We want a four-wheel outdoor robot cart with a sensor mast in the catalogue, for university labs and small sites that want to try out carrying jobs on their own paths. It takes 100 kg on a flat, clear deck of at least 800 x 500 mm, no higher than 500 mm off the ground so people can load it by hand. Figure on 100 a year. We're a welding and machining shop with two fitters on assembly, and we can't tool up for large pressed or moulded panels.

It should keep up with someone walking at 5 km/h, climb an 8 degree ramp fully loaded, and stay put there with the power off. Path edges up to 15 mm mustn't shake the load about. It has to turn round on a 3 m wide path without backing up, and without tearing up the surface. Doorways are 800 mm clear and 2.1 m high, the lift takes 1.25 m of length, and it can weigh 135 kg empty at most. It works in rain and needs 10 km of level path on a charge. Changing batteries mustn't mean unloading the deck, and with flat batteries one person must be able to push it away.

It shares paths with people, so it slows down when someone is ahead and stops if its front touches them. The stop button has to work even when the computer hangs, and someone standing at the cart must be able to drive it by hand. The lidar is already chosen: 90 mm square base, four M5 holes on 64 x 50 mm, 24 V. Its base has to be at least 1.6 m up with a clear view.

The designer's answer:

**What 235 kg asks of the wheels**

At the limits the cart weighs 135 + 100 = 235 kg, or 576 N a wheel. An 8 degree ramp takes 2,305 N x sin 8 = 321 N. Rolling drag at an assumed 2% adds 46 N. On 300 mm tyres with two driven wheels that is 367 x 0.15 / 2 = 27.5 N m each.

A 15 mm edge met squarely by both front wheels takes 2 x 576 x tan 25.8 = 558 N of push. A sideways skid at a grip of 1 puts 576 N on a tyre's tread, and this governs the axles.

**Turning without scrubbing**

Skid steering needs no steering parts, but drags the tyres sideways in every tight turn. Driven rear wheels with front castors avoid that, yet a 200 mm castor raises the push at the 15 mm edge to about 714 N. I steer two 300 mm front wheels instead.

Wheelbase is 620 mm and the kingpins are 420 mm apart. At full lock the inner wheel turns 50 degrees and the outer 33, so both nearly share one turning centre. That centre lies 620 / tan 50 + 210 = 730 mm from the middle of the cart. The mast's front corner then sweeps a circle of about 2.7 m.

A sealed worm gearmotor gives 25 N m, 35 at peak. Turning both laden wheels at standstill takes about 2 x 0.7 x 576 x 0.025 = 20 N m, assuming they roll round their kingpins and scrub at a mean arm of 25 mm. The worm holds the angle without a brake. The shaft runs in two 6202 bearings, and its lever meets a stop pin 2.5 degrees past the working lock.

**Two motors, and a way to let go of them**

One motor with a plain differential saves a gearbox, but the wheel with less grip then limits both. Each rear wheel has its own 210 W, 3,200 rpm brushed motor. A bevel pair of 11:66 and a spur pair of 14:70 give 30:1, so the wheel turns at 107 rpm, or 6 km/h. At 90% efficiency it has 17 N m steady; the peak is 60 N m, or 800 N of push in all.

The ramp needs more than the steady torque. It is a short-time duty at reduced speed, and a thermistor in each motor lets the controller fold the current back.

A 3 N m spring-applied brake on each motor gives 90 N m at the wheel. Holding on the ramp takes 24. Releasing only the brake would leave a person turning the motor through 30:1. Instead, a hand-turned cam slides the output gear 7.4 mm, off a 6 mm spline. A sensor sees the gear and bars the drives while it is off.

The 42CrMo4 axle runs in a 6204 and a 6202. A skid adds 86 N m to 35 N m of wheel load at the 20 mm journal: 121,000 / 785 = 154 MPa, and about 160 at the hub's keyseat. The front stub is 15 mm and sees (86 + 19) N m / 331 mm3 = 317 MPa at the knuckle, so it is tempered 42CrMo4 too. The front hub's outer 6202 takes about 3.2 kN in that skid, against a static rating of 3.75. These sums share the weight evenly. A skid that throws it onto the outer wheels would overload that bearing, so the base board, which reads the steering angle, must slow the cart for turns, down to 0.8 m/s at full lock, where the sideways pull is about a tenth of the weight; this rule is not in the model yet, and is to be tested.

**Path edges and the load**

A rigid frame with a rocking front axle keeps four wheels down, but passes each knock to the cargo. All four corners are sprung: double wishbones in front, trailing arms carrying the drives behind, with 30 mm of bump and 6 of droop.

The springs come to about 24 N/mm at the front wheels and 22 at the rear. Allowing 120 N for wheel and drive and 180 N of spring preload, the full load sinks the rear by (576 - 120 - 180) / 22 = 13 mm, leaving 17 for a 15 mm edge. All six pivots turn in plastic bushes on nickel-plated pins, and shims take up the spread of the welded forks.

**A frame from sawn tube, a deck from slotted profile**

A folded sheet chassis would need large panels. The base is 25 x 25 x 2 S355 tube, sawn, jigged and welded, with laser-cut plates for the pivots. A payload centred on the deck puts about 300 N on each front deck foot and bends a rail by about 27 N m. At the bolt hole, with 714 mm3 left, that is 38 MPa.

The deck is 30 mm slotted aluminium under 9 mm painted plywood, on four M8 bolts at 500 x 400 mm. Sleeves carry their clamping force through the tubes. Slots let the fitters add brackets without drilling.

The gear case and cover are sand-cast A356, 200 of each a year. They have at least 1.5 degrees of draft, and stock only on faces that are machined. The case is symmetric, so one pattern serves both sides. Rims are spun; corner caps, motor tail caps and wheel discs are moulded in ASA.

**Getting the lidar up**

A single pole would stand in front of the driver and sway sideways. Two legs and a top bar make a portal 560 mm wide, with the control stand between them. Each leg has three overlapping lengths joined by plates on hammer nuts, so the height can be set before tightening. The lidar's base stands at 1,804 mm.

**Power, rain and people**

Two sealed 12 V, 35 Ah lead batteries hold 840 Wh. Ten kilometres take about 200 Wh for rolling at 65% efficiency, and 200 for two hours of electronics and brakes. A 60 A link fuse joins the batteries, and a slow 30 A fuse feeds the drives.

The controller, contactor and base board sit in a welded, gasketed and vented aluminium box. Cables plug into sealed sockets in its front wall; battery wires enter through glands. Motor cables are tied to the frame ahead of the arm pivots, then hang in free loops.

The stop button carries the supply of the contactor coil and both brakes, so pressing it needs no software. It sits on the inner side of the mast's left leg, 800 mm up and beside the joystick; on the deck's front rail it would be at 415, below the usual 0.6 to 1.7 m. A scanner under the front slows the cart. Behind it in the chain comes a sprung bumper with two switches, which starts to move at about 55 N and has 12 mm of stroke. From 0.15 m/s, braking at a rear grip of 0.5 takes 5 mm, which leaves 7 mm, or 47 ms, for switches and brakes to act. Their delays are to be worked out, and the scanner must have slowed the cart first.

**Building and reaching it**

The order is: weld and coat the frame; fit steering head, rear arms with drives, battery drawer and front corners; then control box, deck, wheels, sensor bay, mast and controls; the deck panel goes on last. For a battery change, one plug and two M6 bolts free the drawer. It slides 494 mm to the rear, where two keepers stop it tipping.

**Check against the brief**

The speed rule for turns above and three changes called for below are not yet in the model that follows, and all four hold up its release. The rear springs and the rain sealing are still to be settled too.

- Payload 100 kg: met in the frame's rails: even all 981 N on one front foot gives 124 MPa, against S355's 355. Fatigue at the sleeves' welds is to be worked out. A small, heavy load on the panel midway between the bearers is to be tested, and so is a loaded drive.
- Deck 800 x 500, under 500 high: met, 884 x 584 panel at 454 mm.
- 5 km/h: met on the level, 6 km/h.
- Laden 8 degree ramp: peak torque is ample, 60 N m against 27.5; steady torque, 17, is not. How long a ramp the motors can climb before they overheat is to be worked out and tested; if the buyer's is longer, they must be larger.
- Holding with power off: met while the gears are engaged, missed while they are out: a freewheeled cart has no brake. It needs one on the rear wheels that grips whenever the gears are out and its hand lever is let go. At 35 N m a wheel it sets 467 N against the ramp's 321, which stops the laden cart from 5 km/h in about 1.6 m; its room and mass are to be worked out, and the tyres' grip on a wet ramp is to be tested. A sudden stop with full braking puts about 330 MPa on the ring gears' keys, whose strength and life are to be worked out and tested.
- 15 mm edges: the rear wheels' travel is enough by only 2 mm, and a load 60 mm behind the middle uses that up. More rear spring preload or rate is to be worked out, and how far the load shakes is to be tested. The climb takes 558 N against 800, but the rear tyres need a grip of about 0.5, to be tested in the wet.
- Turning in 3 m: met, about 2.7 m; marks left by steering at standstill are to be tested.
- Doorway: met, 600 mm wide straight and about 720 over the tyres at full lock; 1,874 high.
- Length 1.25 m: met, 1,123 mm; the shelf's touch edge may add 127 at most.
- Mass 135 kg: estimated at 110, perhaps nearer 120, before the three changes; to be weighed with them.
- 10 km: about half the capacity by estimate; to be tested.
- Rain: most units are sealed, but the brakes and encoders have only a drained cap over them, and no sealing is specified for the joystick, the lamp and the battery plug. Sealed types or covers are to be settled, and the whole tested.
- Battery change: met without unloading the deck. The front battery stays partly under the deck's end, where lifting it out is tight; with the two keepers off, the drawer comes right out.
- Pushing away with flat batteries: missed. The wheels run free, but the worm holds the steering at its last angle, so to change direction the front must be dragged sideways. The steering gearmotor needs a hand crank on its worm, within reach while the deck is loaded; its place is to be worked out.
- Slowing for people: to be tested.
- Stopping on touch: only at bumper height and from no more than 0.15 m/s; to be tested. The control shelf stands 69 mm ahead of the bumper, so up there the need is missed, and the scanner is the only guard. It stays there for a reachable joystick, but its front needs a touch-sensitive edge wired in with the bumper switches, soft enough for the stop from 0.15 m/s; that adds some length, and its mounting and cable are to be worked out.
- Stop button: met, 800 mm above the ground, and it opens the contactor and sets the brakes without software.
- Hand driving: met while the computer runs, since the joystick is wired through it. Whether it must also work when the computer hangs is to be asked of the buyer; the joystick would then need wiring to the base board.
- Lidar above 1.6 m: met, 1,804 mm, with nothing beside or above its window.
- 100 a year: no large panels are pressed or moulded; the two fitters' hours per cart are to be worked out.

design.py (build123d, millimetres) builds the pieces and their assembly, and ends with product, the parts list, where each made piece names the folder of its shop programs. Its other words: bodies: what moves as one, the first standing still; joins: how the copies of a body hold; joints: a tree, each at 0 in the pose drawn; stops: copies that meet at the end of a range; loops: pins that close a linkage; couples: gears, screws, belts and cables; followers: pushed along until they touch; rolls: how it runs on the floor; springs: their two ends; order: each copy with the way it comes from, and how far; show: about six seconds of the product at work; along: threaded on before the wire is fixed; carries: the load of its use; yearly: how many are made in a year; spec: the ratings, loads, sizes and flows of such a product; drives: what moves each axis; tools: tool points with their payload; harnesses: wires and cables with their ends, holds and runs, cut to length. Part 1 of 5:

FILE: design.py
"""Four-wheel outdoor cargo robot: a sprung, power-steered wheelchair base under a slotted-aluminium deck and lidar mast."""

import math
from collections import defaultdict
from contextlib import contextmanager
from functools import cache

from build123d import *


# x runs from the deck's front face to the rear; -y is the robot's left.
UP, DOWN, FRONT, REAR, LEFT, RIGHT = (0, 0, 1), (0, 0, -1), (-1, 0, 0), (1, 0, 0), (0, -1, 0), (0, 1, 0)
SIDES = {"left": -1, "right": 1}
PITCH = {3: 0.5, 4: 0.7, 5: 0.8, 6: 1, 8: 1.25, 10: 1.5, 12: 1.75}  # ISO 261, coarse
CLEAR = {3: 3.4, 4: 4.5, 5: 5.5, 6: 6.6, 8: 9, 10: 11}  # ISO 273, medium
BEARINGS = {6001: (12, 28, 8), 6202: (15, 35, 11), 6204: (20, 47, 14)}  # ISO 15: bore, outside, width
RELIEF = {6001: 22, 6202: 28, 6204: 41}  # a seat's shoulder clears the inner ring
SINK, LEAD_IN = 2.24, 0.5  # an ISO 10642 head over its thread; the chamfer of a seat
K6 = 0.01  # a journal's oversize in its bearing
SLIP = 0.05  # running and sliding play, off the shaft
MOULD_WALL, MOULD_DRAFT = 2.5, 1
TIGHT = 0.02  # a bored seat, N7, grips its bearing by this much
BEARING_SEATS = {number: race - TIGHT for number, (_, race, _) in BEARINGS.items()}
SLIDING_SEATS = {number: race + 0.01 for number, (_, race, _) in BEARINGS.items()}  # H7: the gearbox's bearings go in and out on their shafts

# Wheels
FRONT_X, WHEELBASE, TRACK = 145, 620, 510
REAR_X = FRONT_X + WHEELBASE
TYRE_D, TYRE_W, TREAD_BLOCKS = 300, 80, 36
AXLE_Z = TYRE_D / 2
RIM_T, RIM_BEND = 2, 6
RIM_LINE = [(22.6, 0), (85, 0), (85, 27), (95, 29)]  # radius and height of the face toward the tyre
HUB_PILOT, HUB_FLANGE, HUB_FLANGE_T, WHEEL_PCD, RIM_PCD = 45, 98, 12, 80, 112
DISC_D, DISC_T, DISC_EDGE, DISC_CROWN, DISC_POST = 194, 2.5, 32, 45, 30
FRONT_HUB = (-27, 15)  # its ends, from the wheel's middle

# Slotted profile, 30 series, slot 8
CELL, SLOT, LIP, SLOT_ROOM, SLOT_DEPTH, CORE = 30, 8.2, 2.1, 16.5, 9, 6.8
ANGLE_LEG, ANGLE_T = 25, 5

# Deck
DECK_L, DECK_W, DECK_Z = 900, 600, 385
RAIL_MID, RAIL_TOP = DECK_Z + CELL, DECK_Z + 2 * CELL
RAIL_SLOTS = (RAIL_MID - CELL / 2, RAIL_MID + CELL / 2)
INNER_W = DECK_W - 2 * CELL
PANEL_T, PANEL_INSET, PANEL_R = 9, 8, 12
BEARER_X, PANEL_SCREW_Y, DECK_POST_H = (255, 755), (-240, -80, 80, 240), 17
PANEL_SCREWS = [(x - DECK_L / 2, y) for x in BEARER_X for y in PANEL_SCREW_Y]
BLOCK_H, BLOCK_BOLT_Y = 185, 45

# Mast and control stand
MAST_Y = 280  # the legs' outer faces
LOWER_STAGE, MIDDLE_STAGE, UPPER_STAGE = (DECK_Z, 995), (715, 1300), (1225, 1770)
MAST_BOLT_Y = MAST_Y - 1.5 * CELL
JOINT_PLATES = [(-CELL, 782), (-CELL, 918), (-2 * CELL, 1270)]  # x, z
JOINT_PLATE, JOINT_T, JOINT_PITCH = 56, 3, 34
LIDAR_X, LIDAR_RAIL_L, LIDAR_RAIL_Y, LIDAR_PLATE_T = -75, 130, 55, 4
LIDAR_W, LIDAR_BASE_H, LIDAR_H = 90, 32, 70
LIDAR_Z = UPPER_STAGE[1] + CELL + LIDAR_PLATE_T
SHELF_Z, SHELF_X, END_CAP_T = 865, (-190, 70), 3
PEG_D, PEG_L, PEG_BLADE = CORE + 0.05, 8, 2  # an end cap's pegs
STICK_X, STICK_PLATE_T, RECEIVER_X = -138, 5, 28
STICK_PLATE_SCREWS = [(-35, 0), (35, 0)]
LAMP_X, LAMP_Y, LAMP_D, LAMP_POLE, LAMP_TIER = -40, 145, 40, 288, 34
FOOT_L, FOOT_W, FOOT_T, FOOT_EAR = 66, 50, 8, 37
STOP_Z, STOP_BOX, STOP_LUG = 800, 50, 34

# Sensor bay and bumper
HANGER_Y, FLOOR_Z, FLOOR_T = 110, 124, 3
HOOD_W, HOOD_TOP, HOOD_L, HOOD_SLOPE, HOOD_T, HOOD_SCREW = 200, 308, 88, 42, 2, 32
SCANNER_X, TILT_X = 29, -27
COVER_W, COVER_T = 420, 2
COVER_LINE = [(-58, 131), (-58, 187), (-112, 174), (-112, 159)]  # x, z of its outer face
BEAM_X = COVER_LINE[0][0]
BAR_X, BAR_Z, BAR_H, BAR_HALF, BAR_WING, BAR_SWEEP = -106, 146, 22, 225, 46, 35
BAR_T = 12  # bears the drives' 800 N at its tip
GUIDE_Y, GUIDE_L, GUIDE_W, GUIDE_Z, GUIDE_ROD, BUMPER_STROKE = 110, 30, 42, (-14, 9), 10, 12
GUIDE_SCREWS = [(-14.5, -8), (14.5, -8)]  # y, z from the rod
SWITCH_X, SWITCH_T, SWITCH_HOLES = 21.2, 10.3, [(5.15, -11.1), (-5.15, 11.1)]  # V3 microswitch: held at 13.95, it operates at 14.7 and is free at 15.9
SWITCH_TRAVEL = (-0.6, 2)  # from its end of travel to its free position
SWITCH_L, SWITCH_LEAD_Z, BEAM_TIE_Y = 27.8, BAR_Z + GUIDE_Z[1] + SWITCH_T / 2, 38  # the switches' cables run behind the beam, below the scanner's plane
GUIDE_LAND, GUIDE_SLOTS, GUIDE_PLAY = 6, (11, 15), 0.15  # slots hold the bar level over their whole length, and let it yaw when it is hit at one end
GUIDE_THREADS, STRIKER_T = (17, 7), 3
BUMPER_GAP = BEAM_X - COVER_T - BAR_X - BAR_T
GUIDE_ROD_L = BUMPER_GAP + COVER_T + FLOOR_T + GUIDE_L

# Welded frame
TUBE, TUBE_WALL, TUBE_R = 25, 2, 3
FRAME_Y, FRAME_X, SLEEVE_D = 200, (61.5, 835), 12
FRAME_TOP = DECK_Z - DECK_POST_H
FRAME_UNDER = FRAME_TOP - TUBE
MAIN_X, SILL_X, POST_X = 457.5, 325, (337.5, 427.5)
COMPUTER_X, BOX_MOUNT_X, MOUNT_Y = (FRONT_X, 225), (MAIN_X, 678), 125
POST_HOLES, RIVET_HOLE, RIVET_HEAD = (30, 100), 9, 1.5
BULKHEAD_T, BULKHEAD_GAP, BULKHEAD_W, BULKHEAD_Z = 4, 156, 150, 82
TRAY_X, TRAY_W, TRAY_Z, TRAY_T, TRAY_LIP, KEEL_Z = (285, 885), 186, 100, 2.5, 36, 120
SPLASH_T, WASHER_T = 3, 1.6

# Charging socket: it faces down and to the rear, away from the tyre
CHARGE_AT, CHARGE_TILT, CHARGE_T, CHARGE_NECK = (854, -248, 354), 45, 3, 11

# Battery drawer
BATTERY, BATTERY_POLE, POST_H, LUG_SEAT = (197, 165, 170), (78, 60), 5, 7
PAD, PAD_GAP, PAD_SPREAD = (60, 18, 8), 6, 45  # the foam pads are squeezed to this gap
DRAWER_X, DRAWER_W, DRAWER_T, DRAWER_SIDE, DRAWER_END, DRAWER_HORN = (293, 890), 179, 2, 36, 66, (22, 14)
DRAWER_Z = TRAY_Z + TRAY_T
BATTERY_Z, BATTERY_BODY = DRAWER_Z + DRAWER_T, BATTERY[0] - 2
BATTERY_TOP, BATTERY_PITCH = BATTERY_Z + BATTERY[2], BATTERY_BODY + 2 * PAD_GAP + DRAWER_T
BATTERY_X = [DRAWER_X[0] + DRAWER_T + PAD_GAP + BATTERY_BODY / 2 + k * BATTERY_PITCH for k in (0, 1)]
DIVIDER_X = [x + BATTERY_BODY / 2 + PAD_GAP for x in BATTERY_X]
PACK_X, FUSE_PITCH = sum(BATTERY_X) / 2, BATTERY_PITCH - 2 * BATTERY_POLE[0]
STRAP_W, STRAP_T, STRAP_Z, CLINCH_M6 = 30, 3, 155, 8.75
KEEPER, KEEPER_X, KEEPER_SCREWS = (70, 18, 6), TRAY_X[1] - 35, [(-15, 0), (20, 0)]
KEEPER_Z, DRAWER_BOLTS = DRAWER_Z + DRAWER_SIDE + 1 + KEEPER[1] / 2, [(860, -55), (860, 55)]

# Front suspension and steering
KINGPIN_Y, PIVOT_Y, PIVOT_RISE = 210, 55, 52
WISHBONE_L, WISHBONE_T = KINGPIN_Y - PIVOT_Y, 8
BALL_D, BALL_CUP, BALL_STUD, BALL_FLANGE_T, BALL_BOLTS = 16, 26, (13, 19, 34), 6, [(-11, -28), (11, -28)]  # bolt-on ball joint; its stud's neck, hexagon and thread end here
KNUCKLE, SPACER_H = 25, 4
KNUCKLE_L = 2 * (PIVOT_RISE - BALL_STUD[1])
PIN_D, BUSH_D, BUSH_L, PIVOT_TUBE_D, PIVOT_SHORT = 16, 18, 17, 25, 2.5
SHIM_T = 1  # at each end of a pin; 0.5 to 1.5 is chosen to fill the fork as it is welded
PIN_THREAD, KNUCKLE_THREAD, HANGER_THREAD, ROD_THREAD, STUB_D = 19, 17, 20, 11, 15
ARM_END, LEVER_END, LEVER_Z, LEVER_T = (58, 3), (54, 16), 166, 6  # inner lock 50, outer 33 degrees
ROD_END_W, ROD_END_L, ROD_END_THREAD = 12, 36, 12
TIE_Z = LEVER_Z - SPACER_H - ROD_END_W / 2
TIE_L = math.hypot(ARM_END[0] - LEVER_END[0], KINGPIN_Y - ARM_END[1] - LEVER_END[1])
TIE_ROD_L = round(TIE_L - 2 * (ROD_END_L - ROD_END_THREAD))
STEER_LOCK, STEER_STOP, STOP_PIN_R, STOP_PIN_D = 45, 47.5, 46, 16
STEER_TOP, STEER_PLATE_T, HEAD_Z, HEAD_SPIGOT, HEAD_PCD = 232, 6, (192, 230), 42, 58
STEER_MOTOR_H, STEER_MOTOR_PCD, STEER_KEY_Z, STEER_SHAFT_TOP = 52, 92, 255, 272
HEAD_FLANGE_T, MAGNET_SEAT, MAGNET_HOLDER_L = 10, (6.1, 3), 11
SPACER_D, SPACER_BORE = 20, 15.25  # what bears on a 6202's inner ring
DROOP, BUMP = 6, 30  # wheel travel
STRUT_L, STRUT_EYE_W, TOP_SEAT, STRUT_BUFFER = 200, 24.6, 176, (158, 172)
ADJUSTER_AT = {"front": 55, "rear": 81}  # the front one lies in the open between the wishbones
ADJUSTER_D, ADJUSTER_T, ADJUSTER_THREAD, SPANNER_HOLE = 44, 8, (30, 1.5), (4, 4)
STRUT_ON_WISHBONE, LUG_RISE, LUG_T, LUG_GAP = 90, 22, 4, TUBE
SPRINGS = {  # wire, outside, active coils, free length, fitted length
    "front": (7, 46, 6, 127, TOP_SEAT - ADJUSTER_AT["front"]),
    "rear": (5, 44, 7, 105, TOP_SEAT - ADJUSTER_AT["rear"]),
    "freewheel": (2, 31, 3, 35, 22),
    "bumper": (1.4, 16, 8, 54, BUMPER_GAP),
}

# Drive unit: z along the axle, outward from the mounting face; x toward the motor
DRIVE_Y, DRIVE_TILT = 192, 28
MODULE, PINION_TEETH, GEAR_TEETH, SHIFT, BACKLASH = 1.5, 14, 70, 0.3, 0.08
BEVEL_MODULE, BEVEL_TEETH, BEVEL_SHIFT, BEVEL_FACE = 1.25, (11, 66), 0.4, 9
COUNTER_X = MODULE * (PINION_TEETH + GEAR_TEETH) / 2
CASE_R, CASE_END, CASE_WALL, CASE_BACK, CASE_SPLIT, DRAFT, CAST_STOCK = 62, 117, 5, -10, -57, 1.5, 2
NOSE_D, NOSE_L, MAIN_BEARING_Z, SEAL_Z, SEAL_D, SEAL_LAND = 60, 20, -4, 13, 40, 28
GASKET_T, GEAR_COVER_T, NOSE_BORE, DOWEL_D, DOWEL_DEPTH, CASE_THREADS = 0.5, 6, 34, 4, 8, {5: 12, 6: 11, 8: 16}
COVER_FACE, END_FLOAT = CASE_SPLIT - GASKET_T, 0.2  # the shafts float by more than the gasket settles
DOME_R, DOME_Z, TAIL_BEARING_Z, COUNTER_BEARING_Z, COUNTER_BOSS_Z = 23, -82, -88, (-66, -15), -2
GEAR_Z, PINION_Z, COLLAR_Z = (-52, -38), (-53, -28), -7
SPLINE_MODULE, SPLINE_TEETH, SPLINE_L, SPLINE_SHIFT = 1, 28, 6, 0.25  # involute; the shift of the gear's bore gives 0.18 of backlash
GEAR_HUB, GEAR_BUSH = (39, 23), (25, 32, 16)  # diameter, length; bore, outside, length
RING_KEY_Z, HUB_KEY_Z, HUB_KEYWAY, REAR_HUB, AXLE_END = -22, 45, 12.8, (26, 66), 90
HUB_DRAW, HUB_WASHER_T = 2, 6  # the hub stands proud of its seat, so that the nut clamps it
CAM_Z, CAM_D, CAM_PIN, CAM_THROW, CAM_SPAN, DETENT_AT, CAM_SEAL_AT = -69, 14, 5.8, 4, (12, 19.5, 84), 52, 30
CAM_STOP_AT, CAM_STOP_SLOT, CAM_STOP_L = 40, 6, 20
CAM_JOURNAL, CAM_STEP_AT = 15, 36  # the bore's outer part lets the O-ring pass the plunger's hole and the stop slot
CAM_MOUTH, CAM_MOUTH_AT, RING_LEAD, RING_BLEND = 16, 58, 20, 0.5  # the bore's mouth; its lead-ins' angle and edge radius, ISO 3601-2
GEAR_SENSOR_X, GEAR_SENSOR_D, GEAR_SENSOR_GAP, GEAR_SENSOR_FLANGE, SENSOR_TIE = 36, 10, 1, 4, (66, 22)
GEAR_SENSOR_L, SENSOR_SEAT_W, SENSOR_SEAT_H = 38, 13, 1.5  # a milled seat, proud of the cover's cast back, sets the sensor's gap
SENSOR_SEAT_Z = COVER_FACE - GEAR_COVER_T - SENSOR_SEAT_H
DETENT_FLOOR, DETENT_D, PLUNGER_BALL = 5.5, 2, 3
SLIDER_FLANGE_Z = -69.5
SLIDER_BORE = 19  # its journal is the 6202's shoulder too, and reaches past the ring's ISO 582 corner
FREEWHEEL_TRAVEL = CAM_Z + CAM_THROW + CAM_PIN / 2 - SLIDER_FLANGE_Z
HANDLE_D, HANDLE_SOCKET, HANDLE_RISE, HANDLE_BEND, HANDLE_L = 8, 10, 48, 14, 51
MOTOR_Z, MOTOR_D, MOTOR_SPIGOT, MOTOR_CAN, MOTOR_L = -33, 80, 30, 103, 139
BRAKE_L, BRAKE_PCD, CAP_LAP, CAP_L, CAP_T = 37, 66, 10, 80, 2
CAP_R = MOTOR_D / 2 - 0.8 + CAP_T
ARM_PIVOT, ARM_X, ARM_TUBE, HOLDER_T = (250, -93), (40, 272), (40, 20), 8
ARM_WALL, ARM_R = 3, 5
REAR_PIN, PIVOT_LUG_T, CHEEK_T, STRUT_ON_ARM = (-62, 14), 5, 3, (-95, 34)

# Control box
BOX_X, BOX_W, BOX_H, BOX_T, BOX_RIM, BOX_RIM_T, LID_FOAM, LID_GAP = (440, 720), 350, 64, 2, 16, 4, 3, 2
BOX_L, BOX_MID, BOX_WALL, WELD_LAND = BOX_X[1] - BOX_X[0], sum(BOX_X) / 2, BOX_H - BOX_RIM_T, 4
BOX_Z = FRAME_TOP + RIVET_HEAD
BOX_FLOOR, PORT_Z = BOX_Z + BOX_T, BOX_Z + 30
PORTS = {  # in the front wall: y, thread, piece
    "left motor": (-150, 25, "Motor socket"), "left tail": (-114, 16, "Socket 8-pin"), "stop": (-86, 16, "Socket 4-pin"), "bumper": (-58, 16, "Socket 4-pin"),
    "steering": (-30, 16, "Socket 5-pin"), "link": (-2, 16, "Socket 5-pin"), "right tail": (26, 16, "Socket 8-pin"), "control": (58, 16, "Socket 4-pin power"),
    "minus": (88, 12, "Gland"), "plus": (114, 12, "Gland"), "right motor": (150, 25, "Motor socket")}
PORT_H, PORT_NECK, VENT_Y = {12: 20, 16: 4, 25: 12}, 10, -140
CLINCH_HOLES = {3: 4.2, 4: 5.4, "stop": 7.1}
BOARD, BOARD_AT, STANDOFF_H = (100, 160, 1.6), (578, -48), 8
PLUG_X, PLUG_Y = BOARD[0] / 2 - 4.5, BOARD[1] / 2 - 4.5
BOARD_PLUGS = {"J1": (-26, PLUG_Y - 2), "J2": (-PLUG_X, -13), "J3": (-PLUG_X, 32), "J4": (-PLUG_X, -33), "J5": (-PLUG_X, -57), "J6": (-PLUG_X, 57), "J7": (-PLUG_X, 10), "J8": (0, PLUG_Y)}  # their pegs
TWIN_PEGS = {"J5": (-2.35, 2.35), "J6": (-2.35, 2.35)}
CONTACTOR_AT, CONTROLLER_AT, DIODE_AT = (570, 114), (678, 0), (495, 156)


def polar(r, *angles):
    return [(r * math.cos(math.radians(a)), r * math.sin(math.radians(a))) for a in angles]


def corners(x, y):
    return [(-x, -y), (x, -y), (x, y), (-x, y)]


def shifted(points, at):
    return [(at[0] + x, at[1] + y) for x, y in points]


def swung(point, angle):
    return polar(math.hypot(*point), math.degrees(math.atan2(point[1], point[0])) + angle)[0]


# Hole patterns that two pieces share
WHEEL_BOLTS, RIM_BOLTS = polar(WHEEL_PCD / 2, 45, 135, 225, 315), polar(RIM_PCD / 2, 0, 120, 240)
HEAD_SCREWS, STEER_MOTOR_SCREWS = polar(HEAD_PCD / 2, 45, 135, 225, 315), polar(STEER_MOTOR_PCD / 2, 60, 135, 225, 300)
CASE_BOLTS = polar(44, 70, 140, 220, 290)
COVER_SCREWS = [(x, y) for x in (22, 92) for y in (-64, 64)] + polar(64, 135, 225)
COVER_DOWELS = [(57, -64), (57, 64)]
MOTOR_SCREWS, BRAKE_SCREWS, ENCODER_SCREWS = corners(12, 47), polar(BRAKE_PCD / 2, 90, 210, 330), polar(19, 0, 180)
JOINT_SCREWS = corners(CELL / 2, JOINT_PITCH / 2)
LIDAR_SCREWS, LIDAR_PLATE_SCREWS = corners(32, 25), corners(35, LIDAR_RAIL_Y)
STICK_SCREWS, SCANNER_SCREWS, TILT_SCREWS = [(0, -24), (0, 24)], [(-20, -20), (20, 20)], [(0, -14), (0, 14)]
BOARD_SCREWS = corners(BOARD[0] / 2 - 5, BOARD[1] / 2 - 5)
LID_SCREWS = [p for y in (50, 150) for p in corners(BOX_L / 2 + 9, y)] + [p for x in (42, 126) for p in corners(x, BOX_W / 2 + 9)]
CONTACTOR_SCREWS, CONTROLLER_SCREWS, DIODE_SCREWS = [(0, -27), (0, 27)], corners(26, 104), [(-15, 0), (15, 0)]
BOX_UNITS = [("Contactor", CONTACTOR_AT, CONTACTOR_SCREWS), ("Motor controller", CONTROLLER_AT, CONTROLLER_SCREWS), ("Return diode", DIODE_AT, DIODE_SCREWS)]
SENSOR_SCREWS, GEAR_SENSOR_SCREWS = polar(21, 90, 270), [(0, -14), (0, 14)]

# The suspension's working points, in side or end view
PIVOT_X, PIVOT_Z = REAR_X - swung(ARM_PIVOT, DRIVE_TILT)[0], AXLE_Z + swung(ARM_PIVOT, DRIVE_TILT)[1]
SILL_Z = round(PIVOT_Z)
POST_L = FRAME_UNDER - SILL_Z - TUBE / 2
STRUT_TOP_Z = FRAME_UNDER - LUG_RISE
FRONT_EYE = (PIVOT_Y + STRUT_ON_WISHBONE, AXLE_Z - PIVOT_RISE + WISHBONE_T / 2 + LUG_RISE)  # y, z
REAR_EYE = (REAR_X - swung(STRUT_ON_ARM, DRIVE_TILT)[0], AXLE_Z + swung(STRUT_ON_ARM, DRIVE_TILT)[1])  # x, z
FRONT_TOP_EYE, REAR_TOP_EYE = [(u - math.sqrt(STRUT_L**2 - (STRUT_TOP_Z - z) ** 2), STRUT_TOP_Z) for u, z in (FRONT_EYE, REAR_EYE)]
FRONT_SWING, REAR_SWING = [[round(math.degrees(math.asin(rise / arm)), 1) for rise in (-DROOP, BUMP)] for arm in (WISHBONE_L, REAR_X - PIVOT_X)]


def strokes(pivot, eye, top, swing):
    """How far a strut lengthens at full droop and shortens at full bump."""
    arm, aim = [(p[0] - pivot[0], p[1] - pivot[1]) for p in (eye, top)]
    return [round(abs(math.dist(swung(arm, a), aim) - STRUT_L), 2) for a in swing]


FRONT_STROKE = strokes((PIVOT_Y, AXLE_Z - PIVOT_RISE), FRONT_EYE, FRONT_TOP_EYE, FRONT_SWING)
REAR_STROKE = strokes((PIVOT_X, PIVOT_Z), REAR_EYE, REAR_TOP_EYE, REAR_SWING)


# ---------------------------------------------------------------- features, used inside BuildPart

CUT = Mode.SUBTRACT


def outline(points, plane=Plane.XY):
    """A closed sketch; a third number rounds that corner."""
    with BuildSketch(plane) as sketch:
        with BuildLine():
            Polyline(*[p[:2] for p in points], close=True)
        make_face()
        for x, y, r in (p for p in points if len(p) == 3):
            fillet(sketch.vertices().sort_by_distance((x, y, 0))[0], r)
    return sketch.sketch


def folded(line, t, plane, r=None):
    """The section of a bent sheet: one face follows the line, and the metal lies to its left."""
    r, near, far = r or t, [], []
    ways = [(Vector(*b) - Vector(*a)).normalized() for a, b in zip(line, line[1:])]
    for (x, y), a, b in zip(line, [ways[0], *ways], [*ways, ways[-1]]):
        mitre, turn = (a + b) * (t / (1 + a.dot(b))), a.cross(b).Z
        radii = [(), ()] if abs(turn) < 1e-9 else [(r + t,), (r,)] if turn > 0 else [(r,), (r + t,)]
        near.append((x, y, *radii[0]))
        far.append((x - mitre.Y, y + mitre.X, *radii[1]))
    return outline(near + far[::-1], plane)


def lathe(points, mode=Mode.ADD):
    """Revolves an outline of (radius, z) about the z axis."""
    revolve(outline(points, Plane.XZ), Axis.Z, mode=mode)


def stepped(start, *steps, edge=0.5):
    """The (radius, z) line of a shaft from its (diameter, end) steps, with each outer corner chamfered."""
    line, sizes = [], [0, *(d for d, _ in steps), 0]
    for (d, end), before, after in zip(steps, sizes, sizes[2:]):
        first, last = [min(edge, (d - other) / 2) for other in (before, after)]
        line += [(d / 2 - first, start), (d / 2, start + first)] if first > 0 else [(d / 2, start)]
        line += [(d / 2, end - last), (d / 2 - last, end)] if last > 0 else [(d / 2, end)]
        start = end
    return [p for p, q in zip(line, [None, *line]) if q is None or math.dist(p, q) > 1e-6]


def bored(start, *steps, edge=0.5):
    """The (radius, z) line of a bore with a lead-in at each mouth, running back to close a stepped() line."""
    line = []
    for d, end in steps:
        line, start = line + [(d / 2, start), (d / 2, end)], end
    (r0, z0), (r1, z1) = line[0], line[-1]
    return [(r0 + edge, z0), (r0, z0 + edge), *line[1:-1], (r1, z1 - edge), (r1 + edge, z1)][::-1]


def shaft(start, *steps, edge=0.5):
    lathe([(0, start), *stepped(start, *steps, edge=edge), (0, steps[-1][1])])


def rounds(d, z0, z1, at=((0, 0),), plane=Plane.XY, mode=Mode.ADD, taper=0):
    """Round bosses from z0 to z1 above the plane."""
    with BuildSketch(plane.offset(z0)) as sketch:
        with Locations(*at):
            Circle(d / 2)
    extrude(sketch.sketch, amount=z1 - z0, taper=taper, mode=mode)


def holes(d, z0, z1, at=((0, 0),), plane=Plane.XY):
    rounds(d, z0, z1, at, plane, CUT)


def cones(d, z0, z1, at, plane):
    """Conical cuts, d across at z0 and pointed at z1."""
    with Locations(*[plane.location * Pos(x, y, (z0 + z1) / 2) * Rot(180 * (z1 < z0), 0, 0) for x, y in at]):
        Cone(d / 2, 0, abs(z1 - z0), mode=CUT)


def tapped(d, z0, z1, at=((0, 0),), plane=Plane.XY):
    """Blind threads from z0 to z1; the tap drill goes two pitches further."""
    way, drill = math.copysign(1, z1 - z0), round(d - PITCH[d], 1)
    floor = z1 + way * 2 * PITCH[d]
    holes(d, z0, z1, at, plane)
    holes(drill, z0, floor, at, plane)
    cones(drill, floor, floor + way * 0.3 * drill, at, plane)


def countersunk(d, z0, z1, at, plane=Plane.XY):
    """Holes for ISO 10642 heads that lie flush at z0."""
    holes(CLEAR[d], z0, z1, at, plane)
    cones(SINK * d, z0, z0 + math.copysign(SINK * d / 2, z1 - z0), at, plane)


def seat(d, z0, z1, at=((0, 0),), plane=Plane.XY):
    """A fitting bore with a lead-in at its mouth, z0."""
    holes(d, z0, z1, at, plane)
    for x, y in at:
        with Locations(plane.location * Pos(x, y, z0) * Rot(180 * (z1 < z0), 0, 0)):
            Cone(d / 2 + 2 * LEAD_IN, d / 2, 2 * LEAD_IN, mode=CUT)


def block(x, y, z, r=0, mode=Mode.ADD):
    """A block between pairs of coordinates (one number: that wide about the middle), its upright edges rounded by r."""
    (x0, x1), (y0, y1), (z0, z1) = [v if isinstance(v, tuple) else (-v / 2, v / 2) for v in (x, y, z)]
    plan = [(*p, r) if r else p for p in ((x0, y0), (x1, y0), (x1, y1), (x0, y1))]
    extrude(outline(plan, Plane.XY.offset(z0)), amount=z1 - z0, dir=UP, mode=mode)


def plate(points, t, mode=Mode.ADD):
    extrude(outline(points), amount=t, dir=UP, mode=mode)


def hexagon(flats, z0, z1, mode=Mode.ADD):
    with BuildSketch(Plane.XY.offset(z0)) as sketch:
        RegularPolygon(flats / 2, 6, major_radius=False)
    extrude(sketch.sketch, amount=z1 - z0, mode=mode)


def keyseat(d, z, width, length, depth):
    """A DIN 6885 A seat on the +x side of a shaft."""
    with BuildSketch(Plane.YZ.offset(d / 2 - depth)) as sketch:
        with Locations((0, z)):
            SlotOverall(length, width, rotation=90)
    extrude(sketch.sketch, amount=depth + 1, mode=CUT)


# Keys: shaft, place, width, length, depth of the seat
HUB_KEY, RING_KEY, STEER_KEY = (20, HUB_KEY_Z, 6, 32, 3.5), (12, RING_KEY_Z, 4, 10, 2.5), (14, STEER_KEY_Z - LEVER_Z, 5, 25, 3)


def sleeve(d, bore, length):
    with BuildPart() as part:
        rounds(d, 0, length)
        holes(bore, 0, length)
    return part.part


# ---------------------------------------------------------------- slotted profiles


@cache
def slotted_section(cells):
    """A 30-series section, so many cells wide along x, with a slot on each free side of each cell."""
    half, middles = CELL / 2, [(k - (cells - 1) / 2) * CELL for k in range(cells)]
    flank = [(SLOT / 2, half), (SLOT / 2, half - LIP), (SLOT_ROOM / 2, half - LIP), (SLOT_ROOM / 2, half - 4.9), (SLOT / 2, half - SLOT_DEPTH)]
    groove = outline(flank + [(-x, y) for x, y in flank[::-1]])
    wall = [(4.5, LIP - half), (4.5, -9.2), (9, -4.7), (9, 4.7), (4.5, 9.2), (4.5, half - LIP)]
    void = outline(wall + [(-x, y) for x, y in wall[::-1]])
    with BuildSketch() as section:
        RectangleRounded(cells * CELL, CELL, 2)
        with Locations(*[Location((x, 0), a) for x in middles for a in (0, 180)], Location((middles[0], 0), 90), Location((middles[-1], 0), -90)):
            add(groove, mode=CUT)
        with Locations(*[(x, 0) for x in middles]):
            Circle(CORE / 2, mode=CUT)
        for x in middles[1:]:
            with Locations((x - half, 0)):
                add(void, mode=CUT)
    return section.sketch


def profile(cells, length, bolts=(), end_thread=0):
    """A sawn length along z, drilled through every slot at the places in bolts."""
    with BuildPart() as part:
        extrude(slotted_section(cells), amount=length, dir=UP)
        if bolts:
            holes(CLEAR[6], -CELL, CELL, [((k - (cells - 1) / 2) * CELL, z) for k in range(cells) for z in bolts], Plane.XZ)
        if end_thread:
            holes(8, 0, end_thread)
    return part.part


def make_side_rail():
    return profile(2, DECK_L - 2 * CELL)


def make_front_rail():
    return profile(2, INNER_W, [INNER_W / 2 + s * MAST_BOLT_Y for s in (-1, 1)])


def make_rear_rail():
    return profile(2, INNER_W, [INNER_W / 2 + s * BLOCK_BOLT_Y for s in (-1, 1)])


def make_deck_bearer():
    return profile(2, INNER_W)


def make_rear_block():
    return profile(4, BLOCK_H)


def make_lower_stage():
    return profile(2, LOWER_STAGE[1] - LOWER_STAGE[0])


def make_middle_stage():
    return profile(1, MIDDLE_STAGE[1] - MIDDLE_STAGE[0])


def make_upper_stage():
    return profile(1, UPPER_STAGE[1] - UPPER_STAGE[0])


def make_top_bar():
    return profile(1, 2 * (MAST_Y - CELL))


def make_lidar_rail():
    return profile(1, LIDAR_RAIL_L)


def make_stand_upright():
    return profile(1, SHELF_Z - DECK_Z)


def make_shelf_arm():
    return profile(1, SHELF_X[1] - SHELF_X[0])


def make_hanger():
    """Carries the sensor floor, and braces the front rail and the mast against the frame."""
    return profile(1, RAIL_TOP - FLOOR_Z, [z - FLOOR_Z for z in (*RAIL_SLOTS, FRAME_TOP - TUBE / 2)], end_thread=HANGER_THREAD)


def angle_bracket(cells):
    """A slice of angle: its heel is the z axis, and it has a hole in each leg for each cell."""
    rows = [(CELL / 2, (k - (cells - 1) / 2) * CELL) for k in range(cells)]
    with BuildPart() as part:
        section = outline([(0, 0), (ANGLE_LEG, 0), (ANGLE_LEG, ANGLE_T), (ANGLE_T, ANGLE_T), (ANGLE_T, ANGLE_LEG), (0, ANGLE_LEG)])
        extrude(section, amount=cells * CELL / 2 - 2, both=True)
        for leg in (Plane.XZ, Plane.YZ):
            holes(CLEAR[6], -ANGLE_T, ANGLE_T, rows, leg)
    return part.part


def make_wide_bracket():
    return angle_bracket(2)


def make_narrow_bracket():
    return angle_bracket(1)


# ---------------------------------------------------------------- deck, mast and stand fittings


def make_deck_panel():
    with BuildPart() as part:
        block(DECK_L - 2 * PANEL_INSET, DECK_W - 2 * PANEL_INSET, (0, PANEL_T), PANEL_R)
        countersunk(5, PANEL_T, 0, PANEL_SCREWS)
    return part.part


CORNER_CAP_H = 2 * CELL - 0.4  # clear of the panel


def corner_cap_body(wall):
    """The corner cap as a solid, less this wall."""
    with BuildPart() as part:
        with BuildSketch(Plane.XY.offset(CELL)):
            Rectangle(CORNER_CAP_H - 2 * wall, CELL - 2 * wall)
        extrude(amount=wall - CELL, taper=MOULD_DRAFT)
        fillet(part.edges().group_by(Axis.Z)[0].sort_by(Axis.Y)[-1], 8 - wall)
    return part.part


def make_corner_cap():
    """Closes the corner between two rails; its cross-shaped pegs are glued into the side rail's cores."""
    with BuildPart() as part:
        add(corner_cap_body(0))
        add(corner_cap_body(MOULD_WALL), mode=CUT)
        for x in (-CELL / 2, CELL / 2):
            for turn in (0, 90):
                with BuildSketch(Plane((x, 0, MOULD_WALL))):
                    Rectangle(CORE + 0.2, 2, rotation=turn)
                extrude(amount=CELL + 6, taper=0.6)
    return part.part


def make_deck_post():
    with BuildPart() as part:
        lathe(stepped(0, (24, DECK_POST_H)) + [(CLEAR[8] / 2, DECK_POST_H), (CLEAR[8] / 2, 0)])
    return part.part


def make_joint_plate():
    with BuildPart() as part:
        block(JOINT_PLATE, JOINT_PLATE, (0, JOINT_T), 3)
        holes(CLEAR[6], 0, JOINT_T, JOINT_SCREWS)
    return part.part


def make_lidar_plate():
    with BuildPart() as part:
        block(LIDAR_W + 10, 2 * LIDAR_RAIL_Y + 24, (0, LIDAR_PLATE_T), 5)
        holes(CLEAR[6], 0, LIDAR_PLATE_T, LIDAR_PLATE_SCREWS)
        holes(CLEAR[5], 0, LIDAR_PLATE_T, LIDAR_SCREWS)
    return part.part


def make_joystick_plate():
    with BuildPart() as part:
        block(110, 70, (0, STICK_PLATE_T), 6)
        countersunk(6, STICK_PLATE_T, 0, STICK_PLATE_SCREWS)
        holes(CLEAR[5], 0, STICK_PLATE_T, STICK_SCREWS)
    return part.part


def make_lamp_foot():
    """A hood, open below, with an ear for the front rail; the origin is where the pole stands on it."""
    back, height = -LAMP_X, 2 * CELL
    with BuildPart() as part:
        block((back - FOOT_L, back), FOOT_W, (-height, 0))
        fillet(part.edges().filter_by(Axis.Z).group_by(Axis.X)[0], 8)
        block((back - FOOT_T, back), (-FOOT_EAR - 10, 0), (-height, 0))
        block((back - FOOT_L + 3, back - FOOT_T), FOOT_W - 6, (-height, -FOOT_T), 5, CUT)
        holes(18.5, -FOOT_T, 0)
        holes(CLEAR[6], back - FOOT_T, back, [(-FOOT_EAR, z - RAIL_TOP) for z in RAIL_SLOTS], Plane.YZ)
    return part.part


# ---------------------------------------------------------------- sensor bay and bumper


def make_sensor_floor():
    """Hangs under the hangers, with its top at z = 0; its upturned front edge is the bumper's beam."""
    wide, narrow, back = COVER_W / 2 - 5, HANGER_Y + CELL / 2, 2 * CELL
    with BuildPart() as part:
        extrude(folded([(BEAM_X, 52), (BEAM_X, -FLOOR_T), (back, -FLOOR_T)], FLOOR_T, Plane.XZ), amount=wide, both=True)
        for s in (-1, 1):  # room for the steered tyres
            extrude(outline([(-36, s * wide), (-10, s * narrow, 10), (back, s * narrow), (back, s * wide)]), amount=FLOOR_T, dir=DOWN, mode=CUT)
        holes(CLEAR[8], -FLOOR_T, 0, [(1.5 * CELL, s * HANGER_Y) for s in (-1, 1)])
        holes(CLEAR[4], -FLOOR_T, 0, [(SCANNER_X + x, y) for x, y in SCANNER_SCREWS] + [(TILT_X + x, y) for x, y in TILT_SCREWS])
        guide_holes(BEAM_X, BEAM_X + FLOOR_T, BAR_Z - FLOOR_Z)
    return part.part


def guide_holes(x0, x1, z):
    for s in (-1, 1):
        holes(GUIDE_ROD + 1, x0, x1, [(s * GUIDE_Y, z)], Plane.YZ)
        holes(CLEAR[5], x0, x1, [(s * GUIDE_Y + u, z + v) for u, v in GUIDE_SCREWS], Plane.YZ)


def make_bumper_cover():
    with BuildPart() as part:
        extrude(folded([(x - BEAM_X, z - BAR_Z) for x, z in COVER_LINE], COVER_T, Plane.XZ), amount=COVER_W / 2, both=True)
        guide_holes(-COVER_T, 0, 0)
    return part.part


def make_scanner_hood():
    """Its back lies on the hangers at x = 0, and the shade slopes down to the front."""
    shade, ear = polar(HOOD_L, 180 + HOOD_SLOPE)[0], HANGER_Y + 12
    with BuildPart() as part:
        extrude(folded([(0, -HOOD_SCREW - 12), (0, 0), shade], HOOD_T, Plane.XZ), amount=HOOD_W / 2, both=True)
        block((-HOOD_T, 0), 2 * ear, (-HOOD_SCREW - 12, 12 - HOOD_SCREW))
        holes(CLEAR[6], -HOOD_T, 0, [(s * HANGER_Y, -HOOD_SCREW) for s in (-1, 1)], Plane.YZ)
    return part.part


def make_bumper_bar():
    back, out = polar(BAR_WING, 90 - BAR_SWEEP)[0]
    with BuildPart() as part:
        extrude(folded([(back, BAR_HALF + out), (0, BAR_HALF), (0, -BAR_HALF), (back, -BAR_HALF - out)], BAR_T, Plane.XY, 1.5 * BAR_T), amount=BAR_H / 2, both=True)
        countersunk(5, 0, BAR_T, [(s * GUIDE_Y, 0) for s in (-1, 1)], Plane.YZ)
    return part.part


RUBBER_H = 18
RUBBER_SECTION = [(0, -BAR_H / 2), (RUBBER_H, -BAR_H / 2, 10), (RUBBER_H, BAR_H / 2, 10), (0, BAR_H / 2)]
RUBBER_HOLLOW = [(3, -8), (RUBBER_H - 3, -8, 7), (RUBBER_H - 3, 8, 7), (3, 8)]


def rubber_strip(length, mitres):
    """Hollow D section on its flat back at x = 0, along z, with the ends mitred outward by these angles."""
    start, end = [(RUBBER_H + 1) * math.tan(math.radians(a)) for a in mitres]
    with BuildPart() as part:
        extrude(outline(RUBBER_SECTION), amount=2 * length, both=True)
        extrude(outline(RUBBER_HOLLOW), amount=2 * length, both=True, mode=CUT)
        extrude(outline([(0, 0), (RUBBER_H + 1, -start), (RUBBER_H + 1, length + end), (0, length)], Plane.XZ), amount=BAR_H, both=True, mode=Mode.INTERSECT)
    return part.part


def make_bumper_rubber():
    return rubber_strip(2 * BAR_HALF, (BAR_SWEEP / 2, BAR_SWEEP / 2))


def make_bumper_end_rubber():
    return rubber_strip(BAR_WING, (BAR_SWEEP / 2, 0))


def make_guide_rod():
    """Its shoulder ends the bumper's stroke."""
    with BuildPart() as part:
        shaft(0, (12.8, BUMPER_GAP - BUMPER_STROKE), (GUIDE_ROD - GUIDE_PLAY, GUIDE_ROD_L), edge=0.3)
        tapped(5, 0, ROD_THREAD)
        tapped(5, GUIDE_ROD_L, GUIDE_ROD_L - ROD_THREAD)
    return part.part


def make_guide_block():
    with BuildPart() as part:
        block((0, GUIDE_L), GUIDE_W, GUIDE_Z)
        for width, start in zip(GUIDE_SLOTS, (0, GUIDE_LAND)):
            with BuildSketch(Plane.YZ.offset(start)):
                SlotOverall(width, GUIDE_ROD)
            extrude(amount=GUIDE_L, mode=CUT)
        tapped(5, 0, GUIDE_THREADS[0], GUIDE_SCREWS, Plane.YZ)
        tapped(3, GUIDE_Z[1], GUIDE_Z[1] - GUIDE_THREADS[1], [(SWITCH_X + x, y) for x, y in SWITCH_HOLES])
    return part.part


def make_switch_striker():
    return sleeve(38, CLEAR[5], STRIKER_T)


# ---------------------------------------------------------------- welded frame


def box_tube(length, w=TUBE, h=TUBE, wall=TUBE_WALL, r=TUBE_R, drilled=(), through=()):
    """Along z. drilled: (diameter, z) in the +y wall; through: the same in both walls."""
    with BuildPart() as part:
        block(w, h, (0, length), r)
        block(w - 2 * wall, h - 2 * wall, (0, length), r - wall, CUT)
        for d, z in drilled:
            holes(d, -h, 0, [(0, z)], Plane.XZ)
        for d, z in through:
            holes(d, -h, h, [(0, z)], Plane.XZ)
    return part.part


CROSS_L, VENT = 2 * FRAME_Y - TUBE, 4


def make_frame_rail():
    return box_tube(FRAME_X[1] - FRAME_X[0], through=[(SLEEVE_D + 0.2, x - FRAME_X[0]) for x in BEARER_X])


def make_crush_sleeve():
    """Takes a deck bolt's clamping force through the rail; its welds lie in the chamfers, and are dressed flush."""
    with BuildPart() as part:
        lathe(stepped(0, (SLEEVE_D, TUBE), edge=1) + [(CLEAR[8] / 2, TUBE), (CLEAR[8] / 2, 0)])
    return part.part


def make_end_member():
    """The front one has rivet nuts for the hangers; in the rear one the same holes face down, and drain it."""
    return box_tube(CROSS_L, drilled=[(RIVET_HOLE, CROSS_L / 2 + s * HANGER_Y) for s in (-1, 1)])


def make_cross_member():
    return box_tube(CROSS_L, drilled=[(RIVET_HOLE, CROSS_L / 2 + s * MOUNT_Y) for s in (-1, 1)])


def make_main_member():
    """Passes under the tray, so that the battery drawer slides out to the rear."""
    return box_tube(TRAY_W + 2 * TUBE)


def make_drop_tube():
    length = SILL_Z - TUBE / 2 - TRAY_Z
    return box_tube(length, drilled=[(VENT, 10)])


def make_outrigger():
    return box_tube(FRAME_Y + (TUBE - TRAY_W) / 2)


def make_sill():
    return box_tube(MAIN_X - TUBE / 2 - SILL_X)


def make_frame_post():
    return box_tube(POST_L, drilled=[(RIVET_HOLE, z) for z in POST_HOLES])


def make_keel_link():
    length = TRAY_X[0] - FRONT_X - BULKHEAD_GAP / 2 - BULKHEAD_T
    return box_tube(length, drilled=[(VENT, length / 2)])


def make_bulkhead():
    """Carries the four wishbone pivots; the steering motor lies in its notch. The origin is at axle height."""
    half, low, top, notch = BULKHEAD_W / 2, BULKHEAD_Z - AXLE_Z, FRAME_UNDER - AXLE_Z, STEER_TOP - AXLE_Z
    with BuildPart() as part:
        plate([(-half, low, 14), (half, low, 14), (half, top), (50, top), (50, notch, 10), (-50, notch, 10), (-50, top), (-half, top)], BULKHEAD_T)
        block(70, (-5, 55), (0, BULKHEAD_T), 12, CUT)
        holes(10.3, 0, BULKHEAD_T, corners(PIVOT_Y, PIVOT_RISE))
    return part.part


def make_steering_plate():
    with BuildPart() as part:
        block(BULKHEAD_GAP, 100, (0, STEER_PLATE_T))
        holes(HEAD_SPIGOT + 0.3, 0, STEER_PLATE_T)
        holes(STOP_PIN_D + 0.2, 0, STEER_PLATE_T, [(-STOP_PIN_R, 0)])
        holes(6, 0, STEER_PLATE_T, STEER_MOTOR_SCREWS)
        countersunk(5, STEER_PLATE_T, 0, HEAD_SCREWS)
    return part.part


def make_stop_pin():
    with BuildPart() as part:
        rounds(STOP_PIN_D, 0, STEER_TOP - LEVER_Z + 2)
    return part.part


def lug(rise, width, hole, t):
    """An ear whose foot lies at y = -rise, with its hole at the origin."""
    with BuildPart() as part:
        rounds(width, 0, t)
        block(width, (-rise, 0), (0, t))
        holes(hole, 0, t)
    return part.part


def make_strut_lug():
    return lug(LUG_RISE, 24, 8.3, LUG_T)


def make_strut_hanger():
    """Laps the side of a cross member."""
    return lug(LUG_RISE + 18, 24, 8.3, LUG_T)


def make_pivot_lug():
    return lug(PIVOT_X - MAIN_X - TUBE / 2, 24, 10.3, PIVOT_LUG_T)


def make_charge_bracket():
    """The socket's flange lies on z = 0; the other leg laps the side of the frame's rail."""
    half, rail, bend = 22, -FRAME_Y - TUBE / 2 - CHARGE_AT[1], 4 * CHARGE_T
    lap = [swung((FRAME_X[1] - 30 - CHARGE_AT[0], z - CHARGE_AT[2]), -CHARGE_TILT) for z in (FRAME_TOP - 5, FRAME_UNDER + 5)]
    with BuildPart() as part:
        extrude(folded([(-half, 0), (rail, 0), (rail, bend)], CHARGE_T, Plane.YZ), amount=half, both=True)
        fillet(part.edges().filter_by(Axis.Z).group_by(Axis.Y)[0], 18)
        extrude(outline([(-half, bend), (half, bend), *lap], Plane.XZ.offset(-rail)), amount=CHARGE_T, dir=LEFT)
        holes(24.4, 0, CHARGE_T)  # XLR socket
    return part.part


def make_battery_tray():
    """The drawer's runway, from the keel to the deck's rear end; its underside is z = 0, on the main member."""
    (front, rear), wide, wall = TRAY_X, TRAY_W / 2, SILL_Z - TUBE / 2 - TRAY_Z
    with BuildPart() as part:
        extrude(folded([(-wide, wall), (-wide, 0), (wide, 0), (wide, wall)], TRAY_T, Plane.YZ.offset(rear)), amount=rear - front - 3 * TRAY_T, dir=FRONT)
        extrude(folded([(front, TRAY_LIP), (front, 0), (MAIN_X, 0)], TRAY_T, Plane.XZ), amount=wide - 4 * TRAY_T, both=True)
        holes(CLEAR[6], -wide, wide, shifted(KEEPER_SCREWS, (KEEPER_X, KEEPER_Z - TRAY_Z)), Plane.XZ)
        holes(CLINCH_M6, 0, TRAY_T, DRAWER_BOLTS)
        holes(12, 0, TRAY_T, [(x, 0) for x in BATTERY_X])  # drains
    return part.part


def make_battery_drawer():
    """Its underside is z = 0. The rear wall is its handle; the horns at the front meet the keepers when it is drawn out."""
    (front, rear), wide, t, (horn, rise) = DRAWER_X, DRAWER_W / 2, DRAWER_T, DRAWER_HORN
    with BuildPart() as part:
        extrude(folded([(-wide, DRAWER_SIDE + rise), (-wide, 0), (wide, 0), (wide, DRAWER_SIDE + rise)], t, Plane.YZ.offset(front + 3 * t)), amount=rear - front - 6 * t, dir=REAR)
        block((front + 3 * t + horn, rear), DRAWER_W, (DRAWER_SIDE, DRAWER_END), mode=CUT)
        extrude(folded([(front, DRAWER_END), (front, 0), (rear, 0), (rear, DRAWER_END)], t, Plane.XZ), amount=wide - 4 * t, both=True)
        with BuildSketch(Plane.YZ.offset(rear)):
            with Locations((0, DRAWER_END / 2)):
                SlotOverall(110, 32)
        extrude(amount=-t, mode=CUT)
        holes(CLINCH_M6, front, front + t, [(0, STRAP_Z - DRAWER_Z)], Plane.YZ)
        holes(CLEAR[8], 0, t, DRAWER_BOLTS)
        holes(12, 0, t, [(x, 0) for x in BATTERY_X])  # drains
    return part.part

def make_drawer_divider():
    """Stands across the drawer behind a battery; y = 0 is the drawer's underside."""
    wide = DRAWER_W / 2 - DRAWER_T
    with BuildPart() as part:
        plate([(-wide, DRAWER_T, 5), (wide, DRAWER_T, 5), (wide, DRAWER_SIDE - 4), (wide - 25, DRAWER_END, 5), (25 - wide, DRAWER_END, 5), (-wide, DRAWER_SIDE - 4)], DRAWER_T)
        holes(CLINCH_M6, 0, DRAWER_T, [(0, STRAP_Z - DRAWER_Z)])
    return part.part


def make_drawer_keeper():
    """Lies over the drawer's side, so that the drawer can neither tip nor fall out."""
    with BuildPart() as part:
        block(*KEEPER[:2], (0, KEEPER[2]), 3)
        holes(6, 0, KEEPER[2], KEEPER_SCREWS)
    return part.part


def make_battery_strap():
    """Lies along both batteries on its pads, at z = 0; its legs are screwed to the drawer's front wall and rear divider."""
    long, drop = PACK_X - DRAWER_X[0], STRAP_Z - BATTERY_TOP - PAD_GAP
    with BuildPart() as part:
        extrude(folded([(-long, drop - 10), (-long, 0), (long, 0), (long, drop - 10)], STRAP_T, Plane.XZ), amount=STRAP_W / 2, both=True)
        holes(CLEAR[6], -2 * long, 2 * long, [(0, drop)], Plane.YZ)
    return part.part


def make_battery_pad():
    with BuildPart() as part:
        block(PAD[0], PAD[1], (0, PAD[2]), 3)
    return part.part


def make_splash_cover():
    """Stands behind a front tyre, on the frame's front post."""
    with BuildPart() as part:
        plate([(-12, 2, 4), (18, 2, 10), (88, -20, 8), (88, POST_L - 12, 8), (-12, POST_L - 12, 4)], SPLASH_T)
        holes(CLEAR[6], 0, SPLASH_T, [(0, z) for z in POST_HOLES])
    return part.part


# ---------------------------------------------------------------- suspension and steering


WISHBONE_PIN_L, ARM_PIN_L = BULKHEAD_GAP - 2 * SHIM_T, REAR_PIN[1] - REAR_PIN[0] - 2 * SHIM_T


def pivot_pin(length):
    with BuildPart() as part:
        shaft(0, (PIN_D - SLIP, length))
        tapped(10, 0, PIN_THREAD)
        tapped(10, length, length - PIN_THREAD)
    return part.part


def make_wishbone_tube():
    return sleeve(PIVOT_TUBE_D, BUSH_D, WISHBONE_PIN_L - PIVOT_SHORT)


def make_wishbone_pin():
    return pivot_pin(WISHBONE_PIN_L)


def make_arm_pivot_tube():
    return sleeve(PIVOT_TUBE_D, BUSH_D, ARM_PIN_L - PIVOT_SHORT)


def make_arm_pin():
    return pivot_pin(ARM_PIN_L)


def make_pivot_shim():
    """Slid over a pivot's started bolt by its tab, which points along +x; it is the bush's thrust face too."""
    with BuildPart() as part:
        rounds(PIVOT_TUBE_D, 0, SHIM_T)
        block((0, 28), 10, (0, SHIM_T), 2)
        block((-PIVOT_TUBE_D, 0), 10.3, (0, SHIM_T), mode=CUT)
        holes(10.3, 0, SHIM_T)
    return part.part


def wishbone(window):
    """The pivot runs along x; the ball joint's flange lies on z = 0, and the knuckle toward +z."""
    root, tip = PIVOT_TUBE_D / 2, WISHBONE_L - BALL_CUP / 2 - 3
    with BuildPart() as part:
        plate([(-60, root), (60, root), (42, 96, 60), (22, tip, 6), (-22, tip, 6), (-42, 96, 60)], WISHBONE_T)
        plate(window, WISHBONE_T, CUT)
        holes(6, 0, WISHBONE_T, shifted(BALL_BOLTS, (0, WISHBONE_L)))
    return part.part


def make_lower_wishbone():
    return wishbone([(-39, 28, 8), (39, 28, 8), (30, 66, 8), (-30, 66, 8)])


def make_upper_wishbone():
    """The strut passes through its window."""
    return wishbone([(-41, 28, 8), (41, 28, 8), (23, 112, 22), (-23, 112, 22)])


def make_knuckle():
    with BuildPart() as part:
        block(KNUCKLE, KNUCKLE, KNUCKLE_L)
        holes(STUB_D, -KNUCKLE, KNUCKLE, plane=Plane.XZ)
        for s in (-1, 1):
            tapped(10, s * KNUCKLE_L / 2, s * (KNUCKLE_L / 2 - KNUCKLE_THREAD))
    return part.part


def make_steering_arm():
    """The kingpin is the origin."""
    x, y = ARM_END
    with BuildPart() as part:
        plate([(KNUCKLE / 2, -11), (x, y - 10), (x, y + 10), (KNUCKLE / 2, 11)], LEVER_T)
        rounds(20, 0, LEVER_T, [ARM_END])
        holes(8.2, 0, LEVER_T, [ARM_END])
    return part.part


STUB_SEAT = TRACK / 2 + FRONT_HUB[1] - KINGPIN_Y + KNUCKLE / 2 - 1  # it ends inside the outer bearing
STUB_L = STUB_SEAT + 21


def make_stub_axle():
    """Pressed through the knuckle up to its head; M12 at the tip."""
    with BuildPart() as part:
        shaft(-4, (21, 0), (STUB_D + 0.04, KNUCKLE), (STUB_D - 0.02, STUB_SEAT), (12, STUB_L))
    return part.part


def make_stub_collar():
    return sleeve(SPACER_D, SPACER_BORE, TRACK / 2 + FRONT_HUB[0] - KINGPIN_Y - KNUCKLE / 2)


def make_hub_spacer():
    return sleeve(SPACER_D, SPACER_BORE, FRONT_HUB[1] - FRONT_HUB[0] - 2 * BEARINGS[6202][2])


def make_rod_end_spacer():
    return sleeve(11, 8.2, SPACER_H)


def make_tie_rod():
    with BuildPart() as part:
        shaft(0, (8, TIE_ROD_L))  # M8 at both ends
    return part.part


def make_steering_lever():
    """Two eyes take the tie rods; two horns meet the stop pin."""
    x, y = LEVER_END
    face = 180 - STEER_STOP - math.degrees(math.asin(STOP_PIN_D / 2 / STOP_PIN_R))
    horn = [(*swung(p, face), r) for *p, r in ((22, -18, 5), (STOP_PIN_R + 5, -12, 3), (STOP_PIN_R + 5, 0, 1), (20, 0, 5))]
    half = [(x + 11, y + 12, 10), *horn, (-18, 10, 6)]
    with BuildPart() as part:
        plate(half + [(u, -v, r) for u, v, r in half[::-1]], LEVER_T)
        holes(16.2, 0, LEVER_T)
        holes(8.2, 0, LEVER_T, [(x, -y), (x, y)])
    return part.part


STEER_GROOVE = HEAD_Z[1] - LEVER_Z


def make_steering_shaft():
    top = STEER_SHAFT_TOP - LEVER_Z
    with BuildPart() as part:
        shaft(0, (16, LEVER_T), (20, HEAD_Z[0] - LEVER_Z), (15 + K6, STEER_GROOVE + 3), (STEER_KEY[0] - 0.03, top), edge=0.3)
        lathe([(7.15, STEER_GROOVE), (9, STEER_GROOVE), (9, STEER_GROOVE + 1.1), (7.15, STEER_GROOVE + 1.1)], CUT)  # DIN 471
        keyseat(*STEER_KEY)
        holes(MAGNET_SEAT[0], top - MAGNET_SEAT[1], top)  # for the magnet holder
    return part.part


def make_magnet_holder():
    """Keeps the angle sensor's magnet out of the steel shaft, and 1 mm under the sensor."""
    d, depth = MAGNET_SEAT
    with BuildPart() as part:
        shaft(0.3 - depth, (d - 2 * SLIP, 0), (12, MAGNET_HOLDER_L), edge=0.3)
        holes(d, MAGNET_HOLDER_L - depth, MAGNET_HOLDER_L)
    return part.part


def make_steering_housing():
    """Holds the shaft's two 6202 bearings, and hangs under the steering plate."""
    race, width, length, flange = BEARING_SEATS[6202], BEARINGS[6202][2], HEAD_Z[1] - HEAD_Z[0], STEER_TOP - STEER_PLATE_T - HEAD_Z[0]
    with BuildPart() as part:
        lathe(stepped(0, (45, flange - HEAD_FLANGE_T), (69, flange), (HEAD_SPIGOT, length)) + bored(0, (race, width), (31, length - width), (race, length)))
        holes(5, flange - HEAD_FLANGE_T, flange, HEAD_SCREWS)
    return part.part


def make_steering_spacer():
    """Stands between the two inner rings, so that the force that presses the shaft in passes through no balls."""
    length = HEAD_Z[1] - HEAD_Z[0] - 2 * BEARINGS[6202][2]
    with BuildPart() as part:
        lathe([(SPACER_D / 2, 0), (SPACER_D / 2, length)] + bored(0, (SPACER_BORE, length)))
    return part.part


def make_trailing_arm():
    return box_tube(ARM_X[1] - ARM_X[0], *ARM_TUBE, ARM_WALL, ARM_R, through=[(PIVOT_TUBE_D + 0.2, ARM_PIVOT[0] - ARM_X[0])])


def make_drive_holder():
    """Takes the gear case by its nose and four bolts, the trailing arm below, and the strut behind."""
    (x, y), low = STRUT_ON_ARM, ARM_PIVOT[1] - 12
    with BuildPart() as part:
        plate([(38, 56, 18), (x - 14, y + 14, 13), (x - 14, y - 33, 5), (-45, -48, 30), (40, low, 20), (120, low, 5), (120, low + 26, 5), (44, -40, 30)], HOLDER_T)
        holes(NOSE_D + 0.3, 0, HOLDER_T)
        holes(CLEAR[8], 0, HOLDER_T, CASE_BOLTS)
        holes(8.3, 0, HOLDER_T, [STRUT_ON_ARM])
    return part.part


def make_strut_cheek():
    """With the drive holder at z = 0, it forms the fork for the rear strut's lower eye."""
    with BuildPart() as part:
        extrude(folded([(-24, 0), (-24, LUG_GAP), (12, LUG_GAP)], CHEEK_T, Plane.YZ), amount=11, both=True)
        holes(8.3, LUG_GAP, LUG_GAP + CHEEK_T)
    return part.part


def make_spring_adjuster():
    """Screws along the damper's body to set the ride height."""
    with BuildPart() as part:
        lathe(stepped(-ADJUSTER_T, (ADJUSTER_D, 0)) + [(ADJUSTER_THREAD[0] / 2, 0), (ADJUSTER_THREAD[0] / 2, -ADJUSTER_T)])
        for out in (FRONT, REAR, LEFT, RIGHT):  # for a hook spanner
            holes(SPANNER_HOLE[0], ADJUSTER_D / 2 - SPANNER_HOLE[1], ADJUSTER_D, plane=Plane((0, 0, -ADJUSTER_T / 2), z_dir=out))
    return part.part


def coil_spring(kind):
    wire, outside, _, _, fitted = SPRINGS[kind]
    return sleeve(outside, outside - 2 * wire, fitted)


def make_front_spring():
    return coil_spring("front")


def make_rear_spring():
    return coil_spring("rear")


def make_freewheel_spring():
    return coil_spring("freewheel")


def make_bumper_spring():
    return coil_spring("bumper")
